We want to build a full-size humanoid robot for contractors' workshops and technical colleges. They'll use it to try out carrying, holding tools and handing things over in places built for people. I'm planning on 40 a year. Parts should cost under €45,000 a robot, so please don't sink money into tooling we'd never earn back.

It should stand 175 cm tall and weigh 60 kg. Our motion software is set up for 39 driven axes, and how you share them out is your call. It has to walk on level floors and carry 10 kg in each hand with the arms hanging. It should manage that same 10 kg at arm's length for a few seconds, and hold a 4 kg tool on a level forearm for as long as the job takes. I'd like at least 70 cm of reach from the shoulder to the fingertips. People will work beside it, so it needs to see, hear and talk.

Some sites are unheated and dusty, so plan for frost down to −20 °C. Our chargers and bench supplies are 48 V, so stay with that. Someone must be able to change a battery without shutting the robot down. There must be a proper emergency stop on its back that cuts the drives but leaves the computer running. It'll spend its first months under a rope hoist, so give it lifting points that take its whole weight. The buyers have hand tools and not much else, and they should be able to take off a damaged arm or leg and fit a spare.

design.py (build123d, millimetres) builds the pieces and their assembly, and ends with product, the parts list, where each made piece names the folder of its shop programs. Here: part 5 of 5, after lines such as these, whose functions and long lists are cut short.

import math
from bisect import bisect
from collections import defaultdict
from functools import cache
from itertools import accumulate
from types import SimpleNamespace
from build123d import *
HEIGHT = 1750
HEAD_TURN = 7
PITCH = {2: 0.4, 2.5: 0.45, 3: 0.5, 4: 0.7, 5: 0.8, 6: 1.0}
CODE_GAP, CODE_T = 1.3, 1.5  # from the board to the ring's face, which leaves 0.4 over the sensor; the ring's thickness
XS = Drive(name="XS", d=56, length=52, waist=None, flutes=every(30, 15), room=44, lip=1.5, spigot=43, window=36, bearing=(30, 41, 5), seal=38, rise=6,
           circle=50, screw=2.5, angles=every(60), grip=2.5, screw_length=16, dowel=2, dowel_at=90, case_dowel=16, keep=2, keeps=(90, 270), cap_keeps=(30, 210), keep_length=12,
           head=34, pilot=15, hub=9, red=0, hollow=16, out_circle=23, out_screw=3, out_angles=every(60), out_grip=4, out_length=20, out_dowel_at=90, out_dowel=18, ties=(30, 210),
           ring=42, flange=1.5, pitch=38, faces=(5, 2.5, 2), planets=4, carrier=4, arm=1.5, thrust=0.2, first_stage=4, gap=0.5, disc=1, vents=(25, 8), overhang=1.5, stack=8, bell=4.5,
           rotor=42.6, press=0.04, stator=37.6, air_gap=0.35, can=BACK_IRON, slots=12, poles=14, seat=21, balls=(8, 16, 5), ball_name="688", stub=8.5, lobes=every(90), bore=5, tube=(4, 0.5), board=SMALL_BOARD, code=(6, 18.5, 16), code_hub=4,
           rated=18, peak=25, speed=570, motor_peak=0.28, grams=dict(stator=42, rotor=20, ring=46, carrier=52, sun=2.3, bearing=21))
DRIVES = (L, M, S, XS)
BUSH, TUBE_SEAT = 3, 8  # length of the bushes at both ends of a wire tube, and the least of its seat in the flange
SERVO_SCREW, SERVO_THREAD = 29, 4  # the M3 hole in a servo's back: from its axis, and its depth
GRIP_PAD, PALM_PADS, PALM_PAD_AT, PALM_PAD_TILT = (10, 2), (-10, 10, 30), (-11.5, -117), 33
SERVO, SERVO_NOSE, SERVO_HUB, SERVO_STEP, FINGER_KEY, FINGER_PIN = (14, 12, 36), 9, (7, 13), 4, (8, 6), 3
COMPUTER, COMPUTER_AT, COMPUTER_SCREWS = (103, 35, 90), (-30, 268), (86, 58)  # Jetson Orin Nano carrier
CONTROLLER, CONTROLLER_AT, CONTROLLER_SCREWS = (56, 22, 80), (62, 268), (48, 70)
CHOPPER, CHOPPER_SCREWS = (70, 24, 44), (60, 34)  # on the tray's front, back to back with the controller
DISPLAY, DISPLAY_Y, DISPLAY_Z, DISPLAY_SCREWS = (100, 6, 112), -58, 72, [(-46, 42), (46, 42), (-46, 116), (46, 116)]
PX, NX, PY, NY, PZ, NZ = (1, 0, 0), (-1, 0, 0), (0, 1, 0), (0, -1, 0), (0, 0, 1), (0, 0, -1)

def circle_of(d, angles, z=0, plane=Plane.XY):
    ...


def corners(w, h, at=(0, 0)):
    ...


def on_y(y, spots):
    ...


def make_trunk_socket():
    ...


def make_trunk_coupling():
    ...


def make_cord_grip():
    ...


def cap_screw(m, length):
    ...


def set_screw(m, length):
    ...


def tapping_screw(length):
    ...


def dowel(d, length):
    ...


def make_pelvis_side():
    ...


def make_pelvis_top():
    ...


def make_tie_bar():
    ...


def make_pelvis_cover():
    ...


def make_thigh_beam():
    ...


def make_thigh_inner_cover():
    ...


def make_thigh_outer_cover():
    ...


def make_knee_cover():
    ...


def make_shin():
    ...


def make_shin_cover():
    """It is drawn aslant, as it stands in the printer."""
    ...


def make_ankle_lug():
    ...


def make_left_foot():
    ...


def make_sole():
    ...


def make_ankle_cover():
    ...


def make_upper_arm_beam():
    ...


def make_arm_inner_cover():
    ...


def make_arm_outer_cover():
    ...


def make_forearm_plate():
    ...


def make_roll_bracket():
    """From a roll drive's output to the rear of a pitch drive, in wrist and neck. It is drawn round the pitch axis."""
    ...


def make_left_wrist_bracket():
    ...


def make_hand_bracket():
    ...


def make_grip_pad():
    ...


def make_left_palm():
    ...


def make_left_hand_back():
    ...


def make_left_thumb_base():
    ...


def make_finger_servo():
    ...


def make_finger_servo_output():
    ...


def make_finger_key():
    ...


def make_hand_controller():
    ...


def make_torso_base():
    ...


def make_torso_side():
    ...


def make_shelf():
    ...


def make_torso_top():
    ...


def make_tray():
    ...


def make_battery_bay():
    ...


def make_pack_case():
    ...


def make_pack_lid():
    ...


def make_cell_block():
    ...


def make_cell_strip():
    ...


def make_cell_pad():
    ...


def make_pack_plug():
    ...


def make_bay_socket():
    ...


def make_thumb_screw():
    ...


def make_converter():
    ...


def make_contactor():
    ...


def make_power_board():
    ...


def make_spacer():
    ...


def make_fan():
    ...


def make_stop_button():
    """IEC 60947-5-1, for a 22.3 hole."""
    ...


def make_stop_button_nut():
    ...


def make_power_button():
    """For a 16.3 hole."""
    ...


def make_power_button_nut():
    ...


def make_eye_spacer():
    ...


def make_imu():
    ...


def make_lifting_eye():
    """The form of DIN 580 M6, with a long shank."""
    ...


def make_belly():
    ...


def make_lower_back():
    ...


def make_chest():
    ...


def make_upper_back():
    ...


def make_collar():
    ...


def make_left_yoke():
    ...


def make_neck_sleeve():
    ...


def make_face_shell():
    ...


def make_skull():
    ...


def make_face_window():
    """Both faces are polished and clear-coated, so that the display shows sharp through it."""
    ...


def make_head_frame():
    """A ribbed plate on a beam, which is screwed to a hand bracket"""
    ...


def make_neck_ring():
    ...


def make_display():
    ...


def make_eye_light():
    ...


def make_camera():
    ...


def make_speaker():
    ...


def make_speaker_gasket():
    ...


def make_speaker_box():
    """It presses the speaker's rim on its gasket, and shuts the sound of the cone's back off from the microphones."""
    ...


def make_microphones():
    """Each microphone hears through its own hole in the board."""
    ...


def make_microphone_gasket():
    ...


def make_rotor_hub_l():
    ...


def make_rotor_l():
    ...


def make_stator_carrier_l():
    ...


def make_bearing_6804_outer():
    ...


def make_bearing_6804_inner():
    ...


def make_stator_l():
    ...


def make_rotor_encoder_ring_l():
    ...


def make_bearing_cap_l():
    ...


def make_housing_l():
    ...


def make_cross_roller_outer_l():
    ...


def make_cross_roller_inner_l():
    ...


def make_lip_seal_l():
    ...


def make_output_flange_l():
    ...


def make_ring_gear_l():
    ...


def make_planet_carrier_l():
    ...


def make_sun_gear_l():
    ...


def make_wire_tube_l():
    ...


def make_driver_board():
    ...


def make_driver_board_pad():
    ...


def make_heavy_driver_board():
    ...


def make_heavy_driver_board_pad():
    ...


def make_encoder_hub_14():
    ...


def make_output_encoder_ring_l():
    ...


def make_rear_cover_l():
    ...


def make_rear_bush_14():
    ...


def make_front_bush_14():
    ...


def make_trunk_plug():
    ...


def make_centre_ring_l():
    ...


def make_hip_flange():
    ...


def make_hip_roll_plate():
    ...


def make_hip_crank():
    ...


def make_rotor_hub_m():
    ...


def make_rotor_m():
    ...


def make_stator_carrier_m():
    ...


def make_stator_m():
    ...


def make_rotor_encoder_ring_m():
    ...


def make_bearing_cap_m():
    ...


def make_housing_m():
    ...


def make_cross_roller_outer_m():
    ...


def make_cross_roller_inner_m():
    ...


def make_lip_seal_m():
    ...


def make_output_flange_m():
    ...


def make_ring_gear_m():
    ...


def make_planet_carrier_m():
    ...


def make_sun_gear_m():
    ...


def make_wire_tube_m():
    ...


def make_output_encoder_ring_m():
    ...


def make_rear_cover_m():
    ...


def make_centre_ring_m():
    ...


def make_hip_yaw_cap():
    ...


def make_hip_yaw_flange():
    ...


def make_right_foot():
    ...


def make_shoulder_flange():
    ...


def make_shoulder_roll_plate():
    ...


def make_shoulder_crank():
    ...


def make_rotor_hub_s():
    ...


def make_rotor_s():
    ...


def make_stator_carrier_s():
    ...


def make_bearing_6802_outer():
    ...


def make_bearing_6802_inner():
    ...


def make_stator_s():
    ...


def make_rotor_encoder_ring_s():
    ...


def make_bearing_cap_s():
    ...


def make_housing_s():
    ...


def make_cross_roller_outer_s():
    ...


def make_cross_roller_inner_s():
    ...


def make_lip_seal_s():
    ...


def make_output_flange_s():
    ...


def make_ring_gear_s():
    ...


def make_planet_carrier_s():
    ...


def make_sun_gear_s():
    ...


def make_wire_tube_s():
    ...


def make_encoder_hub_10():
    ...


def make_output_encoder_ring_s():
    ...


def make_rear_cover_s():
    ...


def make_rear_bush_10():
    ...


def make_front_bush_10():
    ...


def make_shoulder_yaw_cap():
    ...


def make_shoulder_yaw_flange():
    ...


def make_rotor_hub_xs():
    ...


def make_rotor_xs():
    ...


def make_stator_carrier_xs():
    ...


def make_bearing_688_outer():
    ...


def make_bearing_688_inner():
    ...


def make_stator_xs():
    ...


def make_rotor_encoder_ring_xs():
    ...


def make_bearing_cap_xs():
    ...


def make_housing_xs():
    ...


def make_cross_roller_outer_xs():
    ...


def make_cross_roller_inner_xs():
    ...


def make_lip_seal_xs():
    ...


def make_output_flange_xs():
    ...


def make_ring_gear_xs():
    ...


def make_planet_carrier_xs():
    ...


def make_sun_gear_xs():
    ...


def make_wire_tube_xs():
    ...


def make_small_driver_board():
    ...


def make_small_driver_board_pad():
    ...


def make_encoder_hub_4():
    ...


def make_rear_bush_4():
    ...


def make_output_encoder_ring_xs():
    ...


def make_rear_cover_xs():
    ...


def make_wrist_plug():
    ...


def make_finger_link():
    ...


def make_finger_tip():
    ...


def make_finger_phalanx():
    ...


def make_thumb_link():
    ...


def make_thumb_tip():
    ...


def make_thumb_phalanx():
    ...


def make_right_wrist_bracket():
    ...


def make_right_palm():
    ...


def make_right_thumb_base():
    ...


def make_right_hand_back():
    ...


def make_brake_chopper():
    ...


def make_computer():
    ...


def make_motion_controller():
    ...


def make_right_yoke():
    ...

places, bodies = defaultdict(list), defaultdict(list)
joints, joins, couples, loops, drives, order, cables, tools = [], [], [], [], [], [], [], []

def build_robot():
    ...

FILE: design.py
# ================================================================ parts list
AL7075, AL6061, STEEL = "aluminium 7075-T6", "aluminium 6061-T6", "steel C45"
BRIGHT, BLACK, WHITE, DARK = "aluminium", "#17171a anodised aluminium", "#eeeeec paint", "#1b1b1e plastic"


def copies(shape, name):
    return [place * shape for place in places[name]]


def made(material, finish, *names):
    return {name: {"folder": name.lower().replace(" ", "_"), "material": material, "finish": finish} for name in names}


def unit(name, finish, material, grams, **more):
    return {"bought": name, "finish": finish, "material": material, "grams": grams, **more}


def nuts(spots, axis, m, depth):
    return [{"male": False, "d": m, "pitch": PITCH[m], "from": list(p), "to": list(Vector(p) - Vector(axis) * depth)} for p in spots]


def drive_parts(s):
    g = s.grams
    motor = f"frameless outer-rotor servo motor {s.rotor:g} x {s.stack:g}, 48 V, {s.motor_peak:g} N m peak, {s.speed * s.ratio / 6:.0f} rpm, {s.slots} slots, {s.poles} poles of N42SH, with thermistor"
    gears = f"{len(s.faces)}-stage planetary reducer set {s.ring}, {s.ratio}:1, hollow sun with lobed bore, flanged ring, greased and shielded, {s.peak} N m peak"
    code = unit("magnetic nonius encoder ring {} x {} x {t}, {} pole pairs, axial, on a steel back".format(*s.code, t=CODE_T), "#3a3632 paint", "steel", round((s.code[1] ** 2 - s.code[0] ** 2) / 160, 1))
    carrier_threads = [nut for angles, m in ((s.out_angles, s.out_screw), (s.ties, s.keep)) for nut in nuts(circle_of(s.out_circle, angles, s.z_ring), PZ, m, s.carrier)]
    roller = "sealed crossed roller bearing {} x {} x {}".format(*s.bearing)
    parts = {"Stator": unit(motor, "copper", "copper", g["stator"]), "Rotor": unit(motor, "steel", "steel", g["rotor"]),
             "Ring gear": unit(gears, "blackened steel", "steel", g["ring"]), "Sun gear": unit(gears, "steel", "steel", g["sun"]),
             "Planet carrier": unit(gears, "steel", "steel", g["carrier"], threads=carrier_threads),
             "Cross roller outer": unit(roller, "steel", "steel", round(g["bearing"] * 0.55)), "Cross roller inner": unit(roller, "steel", "steel", round(g["bearing"] * 0.45)),
             "Lip seal": unit(f"rotary lip seal {s.head} x {s.seal}, low-temperature NBR", "black rubber", "rubber NBR", round(s.head / 35)),  # it keeps grit from the bearing; a drive is not watertight
             "Rotor encoder ring": code, "Output encoder ring": code}
    d, bore = s.tube[0], s.tube[0] - 2 * s.tube[1]
    bushes = {f"Rear bush {d}": unit(f"flanged dry plain bearing {s.journal} x {s.journal + 2} x {BUSH}", "black plastic", "PA6", round(s.journal / 60, 1))}
    bushes |= {f"Front bush {d}": unit(f"nylon cable bush {bore:g} x {d + 1} x {BUSH}", "black plastic", "PA6", 0.1)} if s is not XS else {}
    return {f"{name} {s.name}": part for name, part in parts.items()} | bushes | {f"Bearing {s.ball_name} {race}": {"bought": f"BEARING {s.ball_name}"} for race in ("outer", "inner")}


def fasteners():
    """The cap screws are class 12.9, and all are set with threadlocker."""
    standards = {"Screw ": ("ISO4762 ", "blackened steel"), "Set screw ": ("ISO4026 ", "blackened steel"), "Tapping screw ": ("TAPPING 2.9x", "blackened steel"), "Dowel ": ("ISO2338 ", "steel")}
    return {name: {"bought": standard + name[len(word):], "finish": finish} for name in places for word, (standard, finish) in standards.items() if name.startswith(word)}


def mirrored_move(**values):
    """The same move for both sides; a pair of values is for left and right."""
    return {f"{side} {name.replace('_', ' ')}": value[k] if isinstance(value, tuple) else value for name, value in values.items() for k, side in enumerate(("left", "right"))}


def grasp(angle):
    return mirrored_move(index_finger=angle, middle_finger=angle, ring_finger=angle, little_finger=angle, thumb_swing=angle / 4, thumb=angle / 4)


def held(moves):
    """The controller holds every axis that a move doesn't name."""
    pose = {drive["joint"]: 0 for drive in drives}
    return [{**move, "move": (pose := pose | move["move"])} for move in moves]


if __name__ == "__main__":
    build_robot()
    assembly = Compound(children=[
        *copies(make_pelvis_top(), "Pelvis top"),  # Pelvis top
        *copies(make_rotor_hub_l(), "Rotor hub L"),  # Rotor hub L
        *copies(make_rotor_l(), "Rotor L"),  # Rotor L
        *copies(make_stator_carrier_l(), "Stator carrier L"),  # Stator carrier L
        *copies(make_bearing_6804_outer(), "Bearing 6804 outer"),  # Bearing 6804 outer
        *copies(make_bearing_6804_inner(), "Bearing 6804 inner"),  # Bearing 6804 inner
        *copies(make_stator_l(), "Stator L"),  # Stator L
        *copies(make_rotor_encoder_ring_l(), "Rotor encoder ring L"),  # Rotor encoder ring L
        *copies(make_bearing_cap_l(), "Bearing cap L"),  # Bearing cap L
        *copies(make_housing_l(), "Housing L"),  # Housing L
        *copies(make_cross_roller_outer_l(), "Cross roller outer L"),  # Cross roller outer L
        *copies(make_cross_roller_inner_l(), "Cross roller inner L"),  # Cross roller inner L
        *copies(make_lip_seal_l(), "Lip seal L"),  # Lip seal L
        *copies(make_output_flange_l(), "Output flange L"),  # Output flange L
        *copies(make_ring_gear_l(), "Ring gear L"),  # Ring gear L
        *copies(make_planet_carrier_l(), "Planet carrier L"),  # Planet carrier L
        *copies(make_sun_gear_l(), "Sun gear L"),  # Sun gear L
        *copies(make_wire_tube_l(), "Wire tube L"),  # Wire tube L
        *copies(make_driver_board(), "Driver board"),  # Driver board
        *copies(make_driver_board_pad(), "Driver board pad"),  # Driver board pad
        *copies(make_heavy_driver_board(), "Heavy driver board"),  # Heavy driver board
        *copies(make_heavy_driver_board_pad(), "Heavy driver board pad"),  # Heavy driver board pad
        *copies(make_encoder_hub_14(), "Encoder hub 14"),  # Encoder hub 14
        *copies(make_trunk_socket(), "Trunk socket"),  # Trunk socket
        *copies(make_output_encoder_ring_l(), "Output encoder ring L"),  # Output encoder ring L
        *copies(make_rear_cover_l(), "Rear cover L"),  # Rear cover L
        *copies(make_rear_bush_14(), "Rear bush 14"),  # Rear bush 14
        *copies(make_front_bush_14(), "Front bush 14"),  # Front bush 14
        *copies(make_trunk_plug(), "Trunk plug"),  # Trunk plug
        *copies(make_centre_ring_l(), "Centre ring L"),  # Centre ring L
        *copies(make_pelvis_side(), "Pelvis side"),  # Pelvis side
        *copies(make_hip_flange(), "Hip flange"),  # Hip flange
        *copies(make_hip_roll_plate(), "Hip roll plate"),  # Hip roll plate
        *copies(make_hip_crank(), "Hip crank"),  # Hip crank
        *copies(make_rotor_hub_m(), "Rotor hub M"),  # Rotor hub M
        *copies(make_rotor_m(), "Rotor M"),  # Rotor M
        *copies(make_stator_carrier_m(), "Stator carrier M"),  # Stator carrier M
        *copies(make_stator_m(), "Stator M"),  # Stator M
        *copies(make_rotor_encoder_ring_m(), "Rotor encoder ring M"),  # Rotor encoder ring M
        *copies(make_bearing_cap_m(), "Bearing cap M"),  # Bearing cap M
        *copies(make_housing_m(), "Housing M"),  # Housing M
        *copies(make_cross_roller_outer_m(), "Cross roller outer M"),  # Cross roller outer M
        *copies(make_cross_roller_inner_m(), "Cross roller inner M"),  # Cross roller inner M
        *copies(make_lip_seal_m(), "Lip seal M"),  # Lip seal M
        *copies(make_output_flange_m(), "Output flange M"),  # Output flange M
        *copies(make_ring_gear_m(), "Ring gear M"),  # Ring gear M
        *copies(make_planet_carrier_m(), "Planet carrier M"),  # Planet carrier M
        *copies(make_sun_gear_m(), "Sun gear M"),  # Sun gear M
        *copies(make_wire_tube_m(), "Wire tube M"),  # Wire tube M
        *copies(make_output_encoder_ring_m(), "Output encoder ring M"),  # Output encoder ring M
        *copies(make_rear_cover_m(), "Rear cover M"),  # Rear cover M
        *copies(make_centre_ring_m(), "Centre ring M"),  # Centre ring M
        *copies(make_hip_yaw_cap(), "Hip yaw cap"),  # Hip yaw cap
        *copies(make_hip_yaw_flange(), "Hip yaw flange"),  # Hip yaw flange
        *copies(make_trunk_coupling(), "Trunk coupling"),  # Trunk coupling
        *copies(make_thigh_beam(), "Thigh beam"),  # Thigh beam
        *copies(make_thigh_inner_cover(), "Thigh inner cover"),  # Thigh inner cover
        *copies(make_knee_cover(), "Knee cover"),  # Knee cover
        *copies(make_thigh_outer_cover(), "Thigh outer cover"),  # Thigh outer cover
        *copies(make_shin(), "Shin"),  # Shin
        *copies(make_ankle_lug(), "Ankle lug"),  # Ankle lug
        *copies(make_left_foot(), "Left foot"),  # Left foot
        *copies(make_sole(), "Sole"),  # Sole
        *copies(make_ankle_cover(), "Ankle cover"),  # Ankle cover
        *copies(make_shin_cover(), "Shin cover"),  # Shin cover
        *copies(make_right_foot(), "Right foot"),  # Right foot
        *copies(make_torso_side(), "Torso side"),  # Torso side
        *copies(make_shoulder_flange(), "Shoulder flange"),  # Shoulder flange
        *copies(make_cord_grip(), "Cord grip"),  # Cord grip
        *copies(make_shoulder_roll_plate(), "Shoulder roll plate"),  # Shoulder roll plate
        *copies(make_shoulder_crank(), "Shoulder crank"),  # Shoulder crank
        *copies(make_rotor_hub_s(), "Rotor hub S"),  # Rotor hub S
        *copies(make_rotor_s(), "Rotor S"),  # Rotor S
        *copies(make_stator_carrier_s(), "Stator carrier S"),  # Stator carrier S
        *copies(make_bearing_6802_outer(), "Bearing 6802 outer"),  # Bearing 6802 outer
        *copies(make_bearing_6802_inner(), "Bearing 6802 inner"),  # Bearing 6802 inner
        *copies(make_stator_s(), "Stator S"),  # Stator S
        *copies(make_rotor_encoder_ring_s(), "Rotor encoder ring S"),  # Rotor encoder ring S
        *copies(make_bearing_cap_s(), "Bearing cap S"),  # Bearing cap S
        *copies(make_housing_s(), "Housing S"),  # Housing S
        *copies(make_cross_roller_outer_s(), "Cross roller outer S"),  # Cross roller outer S
        *copies(make_cross_roller_inner_s(), "Cross roller inner S"),  # Cross roller inner S
        *copies(make_lip_seal_s(), "Lip seal S"),  # Lip seal S
        *copies(make_output_flange_s(), "Output flange S"),  # Output flange S
        *copies(make_ring_gear_s(), "Ring gear S"),  # Ring gear S
        *copies(make_planet_carrier_s(), "Planet carrier S"),  # Planet carrier S
        *copies(make_sun_gear_s(), "Sun gear S"),  # Sun gear S
        *copies(make_wire_tube_s(), "Wire tube S"),  # Wire tube S
        *copies(make_encoder_hub_10(), "Encoder hub 10"),  # Encoder hub 10
        *copies(make_output_encoder_ring_s(), "Output encoder ring S"),  # Output encoder ring S
        *copies(make_rear_cover_s(), "Rear cover S"),  # Rear cover S
        *copies(make_rear_bush_10(), "Rear bush 10"),  # Rear bush 10
        *copies(make_front_bush_10(), "Front bush 10"),  # Front bush 10
        *copies(make_shoulder_yaw_cap(), "Shoulder yaw cap"),  # Shoulder yaw cap
        *copies(make_shoulder_yaw_flange(), "Shoulder yaw flange"),  # Shoulder yaw flange
        *copies(make_upper_arm_beam(), "Upper arm beam"),  # Upper arm beam
        *copies(make_arm_inner_cover(), "Arm inner cover"),  # Arm inner cover
        *copies(make_arm_outer_cover(), "Arm outer cover"),  # Arm outer cover
        *copies(make_rotor_hub_xs(), "Rotor hub XS"),  # Rotor hub XS
        *copies(make_rotor_xs(), "Rotor XS"),  # Rotor XS
        *copies(make_stator_carrier_xs(), "Stator carrier XS"),  # Stator carrier XS
        *copies(make_bearing_688_outer(), "Bearing 688 outer"),  # Bearing 688 outer
        *copies(make_bearing_688_inner(), "Bearing 688 inner"),  # Bearing 688 inner
        *copies(make_stator_xs(), "Stator XS"),  # Stator XS
        *copies(make_rotor_encoder_ring_xs(), "Rotor encoder ring XS"),  # Rotor encoder ring XS
        *copies(make_bearing_cap_xs(), "Bearing cap XS"),  # Bearing cap XS
        *copies(make_housing_xs(), "Housing XS"),  # Housing XS
        *copies(make_cross_roller_outer_xs(), "Cross roller outer XS"),  # Cross roller outer XS
        *copies(make_cross_roller_inner_xs(), "Cross roller inner XS"),  # Cross roller inner XS
        *copies(make_lip_seal_xs(), "Lip seal XS"),  # Lip seal XS
        *copies(make_output_flange_xs(), "Output flange XS"),  # Output flange XS

        *copies(make_ring_gear_xs(), "Ring gear XS"),  # Ring gear XS
        *copies(make_planet_carrier_xs(), "Planet carrier XS"),  # Planet carrier XS
        *copies(make_sun_gear_xs(), "Sun gear XS"),  # Sun gear XS
        *copies(make_wire_tube_xs(), "Wire tube XS"),  # Wire tube XS
        *copies(make_small_driver_board(), "Small driver board"),  # Small driver board
        *copies(make_small_driver_board_pad(), "Small driver board pad"),  # Small driver board pad
        *copies(make_encoder_hub_4(), "Encoder hub 4"),  # Encoder hub 4
        *copies(make_rear_bush_4(), "Rear bush 4"),  # Rear bush 4
        *copies(make_output_encoder_ring_xs(), "Output encoder ring XS"),  # Output encoder ring XS
        *copies(make_rear_cover_xs(), "Rear cover XS"),  # Rear cover XS
        *copies(make_trunk_socket(), "Wrist socket"),  # Wrist socket
        *copies(make_wrist_plug(), "Wrist plug"),  # Wrist plug
        *copies(make_forearm_plate(), "Forearm plate"),  # Forearm plate
        *copies(make_roll_bracket(), "Roll bracket"),  # Roll bracket
        *copies(make_left_wrist_bracket(), "Left wrist bracket"),  # Left wrist bracket
        *copies(make_left_palm(), "Left palm"),  # Left palm
        *copies(make_finger_servo(), "Finger servo"),  # Finger servo
        *copies(make_finger_servo_output(), "Finger servo output"),  # Finger servo output
        *copies(make_finger_link(), "Finger link"),  # Finger link
        *copies(make_finger_tip(), "Finger tip"),  # Finger tip
        *copies(make_finger_phalanx(), "Finger phalanx"),  # Finger phalanx
        *copies(make_finger_key(), "Finger key"),  # Finger key
        *copies(make_grip_pad(), "Grip pad"),  # Grip pad
        *copies(make_left_thumb_base(), "Left thumb base"),  # Left thumb base
        *copies(make_thumb_link(), "Thumb link"),  # Thumb link
        *copies(make_thumb_tip(), "Thumb tip"),  # Thumb tip
        *copies(make_thumb_phalanx(), "Thumb phalanx"),  # Thumb phalanx
        *copies(make_hand_controller(), "Hand controller"),  # Hand controller
        *copies(make_left_hand_back(), "Left hand back"),  # Left hand back
        *copies(make_hand_bracket(), "Hand bracket"),  # Hand bracket
        *copies(make_right_wrist_bracket(), "Right wrist bracket"),  # Right wrist bracket
        *copies(make_right_palm(), "Right palm"),  # Right palm
        *copies(make_right_thumb_base(), "Right thumb base"),  # Right thumb base
        *copies(make_right_hand_back(), "Right hand back"),  # Right hand back
        *copies(make_torso_top(), "Torso top"),  # Torso top
        *copies(make_neck_ring(), "Neck ring"),  # Neck ring
        *copies(make_head_frame(), "Head frame"),  # Head frame
        *copies(make_speaker(), "Speaker"),  # Speaker
        *copies(make_display(), "Display"),  # Display
        *copies(make_eye_light(), "Eye light"),  # Eye light
        *copies(make_camera(), "Camera"),  # Camera
        *copies(make_microphones(), "Microphones"),  # Microphones
        *copies(make_face_shell(), "Face shell"),  # Face shell
        *copies(make_face_window(), "Face window"),  # Face window
        *copies(make_skull(), "Skull"),  # Skull
        *copies(make_speaker_gasket(), "Speaker gasket"),  # Speaker gasket
        *copies(make_speaker_box(), "Speaker box"),  # Speaker box
        *copies(make_microphone_gasket(), "Microphone gasket"),  # Microphone gasket
        *copies(make_tie_bar(), "Tie bar"),  # Tie bar
        *copies(make_imu(), "IMU"),  # IMU
        *copies(make_pelvis_cover(), "Pelvis cover"),  # Pelvis cover
        *copies(make_torso_base(), "Torso base"),  # Torso base
        *copies(make_battery_bay(), "Battery bay"),  # Battery bay
        *copies(make_bay_socket(), "Bay socket"),  # Bay socket
        *copies(make_shelf(), "Shelf"),  # Shelf
        *copies(make_spacer(), "Spacer"),  # Spacer
        *copies(make_power_board(), "Power board"),  # Power board
        *copies(make_converter(), "Converter"),  # Converter
        *copies(make_contactor(), "Contactor"),  # Contactor
        *copies(make_tray(), "Tray"),  # Tray
        *copies(make_brake_chopper(), "Brake chopper"),  # Brake chopper
        *copies(make_computer(), "Computer"),  # Computer
        *copies(make_motion_controller(), "Motion controller"),  # Motion controller
        *copies(make_belly(), "Belly"),  # Belly
        *copies(make_chest(), "Chest"),  # Chest
        *copies(make_upper_back(), "Upper back"),  # Upper back
        *copies(make_fan(), "Fan"),  # Fan
        *copies(make_stop_button(), "Stop button"),  # Stop button
        *copies(make_stop_button_nut(), "Stop button nut"),  # Stop button nut
        *copies(make_power_button(), "Power button"),  # Power button
        *copies(make_power_button_nut(), "Power button nut"),  # Power button nut
        *copies(make_lower_back(), "Lower back"),  # Lower back
        *copies(make_collar(), "Collar"),  # Collar
        *copies(make_left_yoke(), "Left yoke"),  # Left yoke
        *copies(make_eye_spacer(), "Eye spacer"),  # Eye spacer
        *copies(make_lifting_eye(), "Lifting eye"),  # Lifting eye
        *copies(make_right_yoke(), "Right yoke"),  # Right yoke
        *copies(make_neck_sleeve(), "Neck sleeve"),  # Neck sleeve
        *copies(make_pack_case(), "Pack case"),  # Pack case
        *copies(make_pack_plug(), "Pack plug"),  # Pack plug
        *copies(make_cell_block(), "Cell block"),  # Cell block
        *copies(make_cell_strip(), "Cell strip"),  # Cell strip
        *copies(make_cell_pad(), "Cell pad"),  # Cell pad
        *copies(make_pack_lid(), "Pack lid"),  # Pack lid
        *copies(make_thumb_screw(), "Thumb screw"),  # Thumb screw
        *copies(dowel(5, 12), "Dowel 5x12"),  # Dowel 5x12
        *copies(cap_screw(2.5, 6), "Screw M2.5x6"),  # Screw M2.5x6
        *copies(cap_screw(3, 14), "Screw M3x14"),  # Screw M3x14
        *copies(dowel(4, 10), "Dowel 4x10"),  # Dowel 4x10
        *copies(cap_screw(4, 25), "Screw M4x25"),  # Screw M4x25
        *copies(cap_screw(5, 35), "Screw M5x35"),  # Screw M5x35
        *copies(dowel(4, 12), "Dowel 4x12"),  # Dowel 4x12
        *copies(dowel(3, 8), "Dowel 3x8"),  # Dowel 3x8
        *copies(cap_screw(3, 10), "Screw M3x10"),  # Screw M3x10
        *copies(cap_screw(4, 30), "Screw M4x30"),  # Screw M4x30
        *copies(dowel(6, 18), "Dowel 6x18"),  # Dowel 6x18
        *copies(cap_screw(4, 14), "Screw M4x14"),  # Screw M4x14
        *copies(tapping_screw(16), "Tapping screw 16"),  # Tapping screw 16
        *copies(cap_screw(3, 8), "Screw M3x8"),  # Screw M3x8
        *copies(cap_screw(6, 30), "Screw M6x30"),  # Screw M6x30
        *copies(cap_screw(5, 25), "Screw M5x25"),  # Screw M5x25
        *copies(cap_screw(3, 25), "Screw M3x25"),  # Screw M3x25
        *copies(cap_screw(4, 10), "Screw M4x10"),  # Screw M4x10
        *copies(dowel(3, 10), "Dowel 3x10"),  # Dowel 3x10
        *copies(cap_screw(2.5, 14), "Screw M2.5x14"),  # Screw M2.5x14
        *copies(tapping_screw(13), "Tapping screw 13"),  # Tapping screw 13
        *copies(dowel(2, 16), "Dowel 2x16"),  # Dowel 2x16
        *copies(cap_screw(2, 5), "Screw M2x5"),  # Screw M2x5
        *copies(cap_screw(2, 12), "Screw M2x12"),  # Screw M2x12
        *copies(dowel(3, 20), "Dowel 3x20"),  # Dowel 3x20
        *copies(cap_screw(2.5, 20), "Screw M2.5x20"),  # Screw M2.5x20
        *copies(cap_screw(3, 20), "Screw M3x20"),  # Screw M3x20
        *copies(cap_screw(2.5, 16), "Screw M2.5x16"),  # Screw M2.5x16
        *copies(dowel(3, 12), "Dowel 3x12"),  # Dowel 3x12
        *copies(dowel(3, 18), "Dowel 3x18"),  # Dowel 3x18
        *copies(tapping_screw(9.5), "Tapping screw 9.5"),  # Tapping screw 9.5
        *copies(cap_screw(4, 20), "Screw M4x20"),  # Screw M4x20
        *copies(cap_screw(5, 16), "Screw M5x16"),  # Screw M5x16
        *copies(cap_screw(4, 16), "Screw M4x16"),  # Screw M4x16
        *copies(cap_screw(3, 16), "Screw M3x16"),  # Screw M3x16
        *copies(tapping_screw(22), "Tapping screw 22"),  # Tapping screw 22
        *copies(dowel(4, 30), "Dowel 4x30"),  # Dowel 4x30
        *copies(dowel(3, 28), "Dowel 3x28"),  # Dowel 3x28
        *copies(dowel(3, 24), "Dowel 3x24"),  # Dowel 3x24
        *copies(dowel(2, 18), "Dowel 2x18"),  # Dowel 2x18
        *copies(dowel(5, 24), "Dowel 5x24"),  # Dowel 5x24
        *copies(dowel(4, 20), "Dowel 4x20"),  # Dowel 4x20
        *copies(dowel(4, 24), "Dowel 4x24"),  # Dowel 4x24
        *copies(cap_screw(5, 14), "Screw M5x14"),  # Screw M5x14
        *copies(cap_screw(3, 6), "Screw M3x6"),  # Screw M3x6
        *copies(set_screw(2, 3), "Set screw M2x3"),  # Set screw M2x3
    ])
    SERVO_NAME = "micro worm-gear servo 14 x 12 x 45, 12 V, 1 N m, self-locking to 2 N m, with encoder and square socket"
    STOP_NAME = "emergency stop button 22 mm, latching, 2 NC, 60 V 3 A"
    product = {
        "name": "Full-size humanoid robot, 175 cm, 39 axes",
        "yearly": 40,
        "pieces": {
        **made(AL6061, BLACK, "Housing L", "Stator carrier L", "Rear cover L", "Housing M", "Stator carrier M", "Rear cover M", "Housing S", "Stator carrier S",
               "Rear cover S", "Housing XS", "Stator carrier XS", "Rear cover XS"),
        **made(STEEL, "blackened steel", "Rotor hub L", "Rotor hub M", "Rotor hub S", "Rotor hub XS"),
        **made(AL7075, BRIGHT, "Output flange L", "Output flange M", "Output flange S", "Output flange XS",
               "Pelvis side", "Tie bar", "Thigh beam", "Shin", "Ankle lug", "Left foot", "Forearm plate", "Roll bracket", "Left wrist bracket", "Upper arm beam",
               "Hip flange", "Hip roll plate", "Hip crank", "Hip yaw flange", "Hip yaw cap", "Shoulder flange", "Shoulder roll plate", "Shoulder crank",
               "Shoulder yaw flange", "Shoulder yaw cap", "Right foot", "Right wrist bracket"),
        **made(AL6061, BRIGHT, "Wire tube L", "Wire tube M", "Wire tube S", "Wire tube XS", "Torso base", "Torso side", "Shelf", "Torso top"),
        **made(AL6061, "#c8202c anodised aluminium", "Centre ring L", "Centre ring M"),
        **made(AL6061, BLACK, "Encoder hub 14", "Encoder hub 10", "Encoder hub 4"),
        **made("silicone", "grey rubber", "Heavy driver board pad", "Driver board pad", "Small driver board pad"),
        **made("FR4", "green plastic", "Heavy driver board", "Driver board", "Small driver board", "Power board"),
        **made(AL7075, BLACK, "Pelvis top", "Bearing cap L", "Bearing cap M", "Bearing cap S", "Bearing cap XS"),
        **made(AL7075, "#3a3a3e anodised aluminium", "Hand bracket"),
        **made("aluminium 5052-H32", BRIGHT, "Tray"),
        **made("rubber NR", "black rubber", "Sole"),
        **made("foam", "black rubber", "Cell strip", "Cell pad", "Speaker gasket", "Microphone gasket"),
        **made("PA12", DARK, "Pelvis cover", "Thigh inner cover", "Thigh outer cover", "Knee cover", "Shin cover", "Ankle cover", "Arm inner cover", "Arm outer cover",
               "Left palm", "Left hand back", "Left thumb base", "Battery bay", "Pack case", "Pack lid", "Head frame", "Speaker box", "Finger phalanx", "Finger tip", "Thumb phalanx",
               "Thumb tip", "Right palm", "Right hand back", "Right thumb base"),
        **made("stainless steel 304", "stainless steel", "Finger link", "Thumb link"),
        **made("PA12", WHITE, "Belly", "Chest", "Lower back", "Upper back", "Collar", "Left yoke", "Neck sleeve", "Neck ring", "Face shell", "Skull", "Right yoke"),
        **made("resin", "#15171c clear", "Face window"),
            **{name: part for s in DRIVES for name, part in drive_parts(s).items()},
            **fasteners(),
            "Trunk socket": unit("keyed mixed-layout power and CAN socket, 2 x 40 A lasting and 2 signal contacts", "black plastic", "PPS-GF40", 2),
            "Trunk plug": unit("keyed mixed-layout angle plug, 2 x 40 A lasting and 2 signal contacts, with long boot", "black plastic", "PPS-GF40", 4),
            "Wrist socket": unit("keyed power and CAN socket AMASS XT30 (2+2), 15 A lasting, 30 A peak", "yellow plastic", "PA6", 2),
            "Wrist plug": unit("keyed angle plug AMASS XT30 (2+2)", "black plastic", "PA6", 3),
            "Trunk coupling": unit("in-line mixed-layout plug and socket, 2 x 40 A lasting and 2 signal contacts, in a self-adhesive clip", "black plastic", "PPS-GF40", 6),  # its two halves are drawn as one
            "Cord grip": unit("silicone cord grip sleeve 6 x 8 x 14", "black rubber", "silicone", 0.4),
            "Finger servo": unit(SERVO_NAME, "#26262a paint", "steel", 20, threads=nuts([(SERVO[0] / 2, 0, SERVO_SCREW)], PX, 3, SERVO_THREAD)),
            "Grip pad": {"bought": "FOOT {}x{}".format(*GRIP_PAD), "finish": "black rubber"},  # on rubber, four fingers hold 100 N with 0.7 N m each, which their worms then keep
            "Finger servo output": unit(SERVO_NAME, "brass", "brass", 3),
            "Finger key": unit("key steel DIN 6880 8 x 8, 6 long", "steel", "steel", 3),
            "Hand controller": unit("six-channel servo controller, 48 V in, 12 V 3 A out, CAN", "green plastic", "FR4", 6),
            "IMU": unit("inertial measurement unit, 9 to 60 V, 0.5 W, CAN", "#c04020 paint", "aluminium", 12),
            "Cell block": unit("lithium-ion block 13S2P 21700, 48 V 450 Wh, 60 A peak, with BMS protection, precharge, reverse-current blocking, thermistors, heater and 60 A fuse", "blue plastic", "lithium cells", 1950),
            "Pack plug": unit("blind-mate battery plug with shrouded pins, 2 x 60 A and 4 signal", "black plastic", "PBT-GF30 V0", 14),
            "Bay socket": unit("self-aligning blind-mate battery socket with touch-proof contacts, 2 x 60 A and 4 signal", "black plastic", "PBT-GF30 V0", 14),
            "Thumb screw": unit("knurled thumb screw DIN 464 M4x25", "steel", "steel", 9, threads=[{"male": True, "d": 4, "pitch": 0.7, "from": [0, 0, 0], "to": [0, 0, -25]}]),
            "Converter": unit("DC-DC converter 48 V to 12 V 10 A", "aluminium", "aluminium", 130),
            "Contactor": unit("DC contactor 60 V 100 A, making 500 A, coil 12 V 0.3 A", "black plastic", "PBT-GF30 V0", 150),
            "Brake chopper": unit("braking clamp 57 V, 30 A peak, 40 W, with resistor and thermal cut-out", "aluminium", "aluminium", 110, threads=nuts(on_y(0, corners(*CHOPPER_SCREWS)), NY, 3, 7)),
            "Spacer": unit("nylon spacer 3.2 x 6 x 8", "white plastic", "PA6", 0.2),
            "Computer": unit("Jetson Orin Nano Super computer, 67 TOPS, 12 V 25 W, with heat sink and radio", "#2c2c30 paint", "aluminium", 180, threads=nuts(on_y(0, corners(*COMPUTER_SCREWS)), NY, 3, 7)),
            "Motion controller": unit("real-time controller with six CAN buses, a safety relay for radio stop and watchdog, and a reset contact, 12 V 3 W", "green plastic", "FR4", 70, threads=nuts(on_y(0, corners(*CONTROLLER_SCREWS)), NY, 3, 7)),
            "Fan": unit("fan 60 x 15, 12 V 2 W", "black plastic", "PBT-GF30", 35),
            "Stop button": unit(STOP_NAME, "red plastic", "PA6", 40, threads=[{"male": True, "d": 22, "pitch": 1, "from": [0, 0, 0], "to": [0, 0, -14]}]),
            "Stop button nut": unit("ring nut M22x1", "black plastic", "PA6", 3, threads=[{"male": False, "d": 22, "pitch": 1, "from": [0, 0, 0], "to": [0, 0, -5]}]),
            "Power button": unit("latching push button 16 mm, 1 NO, 60 V 0.5 A", "stainless steel", "stainless steel 304", 14, threads=[{"male": True, "d": 16, "pitch": 1, "from": [0, 0, 0], "to": [0, 0, -12]}]),
            "Power button nut": unit("ring nut M16x1", "nickel", "brass", 3, threads=[{"male": False, "d": 16, "pitch": 1, "from": [0, 0, 0], "to": [0, 0, -3]}]),
            "Eye spacer": unit("steel spacer 6.4 x 12 x 10", "steel", "steel", 6),
            "Lifting eye": unit("long-shank eye bolt M6x20, form of DIN 580, 75 kg", "stainless steel", "stainless steel 304", 30, threads=[{"male": True, "d": 6, "pitch": 1, "from": [0, 0, 0], "to": [0, 0, -20]}]),
            "Display": unit("face display 100 x 112, 12 V 6 W, with USB hub and speaker amplifier", "black plastic", "glass", 110, threads=nuts(on_y(DISPLAY_Y + DISPLAY[1], DISPLAY_SCREWS), PY, 3, 5.5)),
            "Eye light": unit("amber LED field 27 x 40, 12 V 0.5 W", "#ffc800 plastic", "acrylic", 12),
            "Camera": unit("USB camera module, 5 V 1 W", "black plastic", "FR4", 6),
            "Speaker": unit("speaker 40 mm, 4 ohm 3 W", "black plastic", "steel", 28),
            "Microphones": unit("USB array of four bottom-port microphones, 5 V 0.5 W", "green plastic", "FR4", 6),
        },
        "bodies": dict(bodies),
        "joins": joins,
        "joints": joints,
        "loops": loops,
        "couples": couples,
        "drives": drives,
        "tools": tools,
        "balances": True,
        # 48 V pack rail, 60 A peak, on 6 mm2 leads: two packs side by side on the power board, each behind its own fuse and BMS switch. The power button closes both enable loops.
        # A pack blocks reverse current while the other stands higher, so one can be changed while the robot runs. They are charged outside, by the same plug.
        # 48 V drive rail: from the pack rail through the contactor, on two 85 A screw terminals, then fused 25 A for each leg, 10 A for each arm and 5 A for the neck.
        # These are 58 V blade fuses, which open at 1.35 times their rating: 34 A ahead of a leg's 40 A plugs, 13.5 A ahead of an arm's 15 A plugs. A leg's lasting 12 A is half of its fuse.
        # On the power board each function has its own kind of plug, so that no lead fits where another voltage stands.
        # A relay charges the drive rail's 4 mF through 4.7 ohm, which also feeds the driver boards as they start, and the contactor follows half a second later.
        # The brake chopper, fused 12.5 A, takes what the drives feed back when the packs are full or the contactor is open.
        # 12 V rail, 10 A: the converter, ahead of the contactor, feeds computer, motion controller, fans and head by a 5 A fuse, and the stop chain by one of 1 A.
        # Stop chain: the button's first contact, the motion controller's safety relay (radio stop, watchdog), a self-holding relay, the button's second contact, the coils.
        # Any of them drops the drive rail and leaves the computer on. It stays off until a reset from the radio, which is refused while the rail still stands (a welded contactor).
        # The radio stop first lets the robot crouch, and opens two seconds later; the button opens at once. The main axes have no brakes, and sink.
        # A trunk (two FEP cores and a CAN pair: 2.5 mm2 at 6 across, 1 at 5, 0.75 at 4) is chained through each limb, and its last plug or unit holds the 120 ohm terminator.
        # Left leg: waist, hip pitch, roll, yaw, knee, ankle. Right leg: the same, with the IMU for the waist. Neck: yaw, pitch.
        # Arm: shoulder pitch, roll, yaw, elbow, forearm roll, wrist pitch, wrist yaw, hand controller. The six CAN pairs, one for the packs, come from the motion controller by way of the power board.
        # A length is threaded through its drive before its second plug goes on, and is changed with that drive. Couplings part it at pelvis, hips, shoulders and shins.
        # Each driver board runs its own motor, and reads its thermistor and both encoder rings, each by a sensor on its own side. Each hand controller runs six servos.
        # One USB cable with 12 V reaches the display, which serves camera, microphones and speaker.
        "cables": cables,
        "order": order,
        "show": held([
            {"move": {"neck pitch": 18, "neck yaw": -HEAD_TURN, **mirrored_move(shoulder_pitch=30, shoulder_roll=14, shoulder_yaw=10, elbow=35, wrist_yaw=20)}, "seconds": 1},
            {"move": {**mirrored_move(shoulder_roll=0, shoulder_yaw=-12, wrist_yaw=0, wrist_pitch=-15, forearm_roll=-40), **grasp(65)}, "seconds": 0.8},
            {"move": {"neck pitch": 0, "waist": -10, **mirrored_move(elbow=75, shoulder_pitch=15, hip_pitch=(42, 0), knee=(68, 0), ankle=(-15, 0), hip_roll=(4, 0))}, "seconds": 0.9},
            {"move": {"waist": 0, **mirrored_move(hip_pitch=0, knee=0, ankle=0, hip_roll=0)}, "seconds": 0.6},
            {"move": {"waist": 10, **mirrored_move(hip_pitch=(0, 42), knee=(0, 68), ankle=(0, -15), hip_roll=(0, 8), hip_yaw=(0, 18))}, "seconds": 0.8},
            {"move": {"waist": 40, "neck yaw": 15, **mirrored_move(hip_pitch=0, knee=0, ankle=0, hip_roll=0, hip_yaw=0, shoulder_pitch=60, elbow=25, wrist_pitch=10)}, "seconds": 1.1},
            {"move": {**mirrored_move(shoulder_roll=18, forearm_roll=0), **grasp(0)}, "seconds": 0.8},
        ]),
        # "hot" is where each block's thermostat cuts its heater off.
        "spec": {"size": [None, None, HEIGHT], "grams": 60000, "volts": 48, "hot": {"Cell block-1": 40, "Cell block-2": 40}},
    }
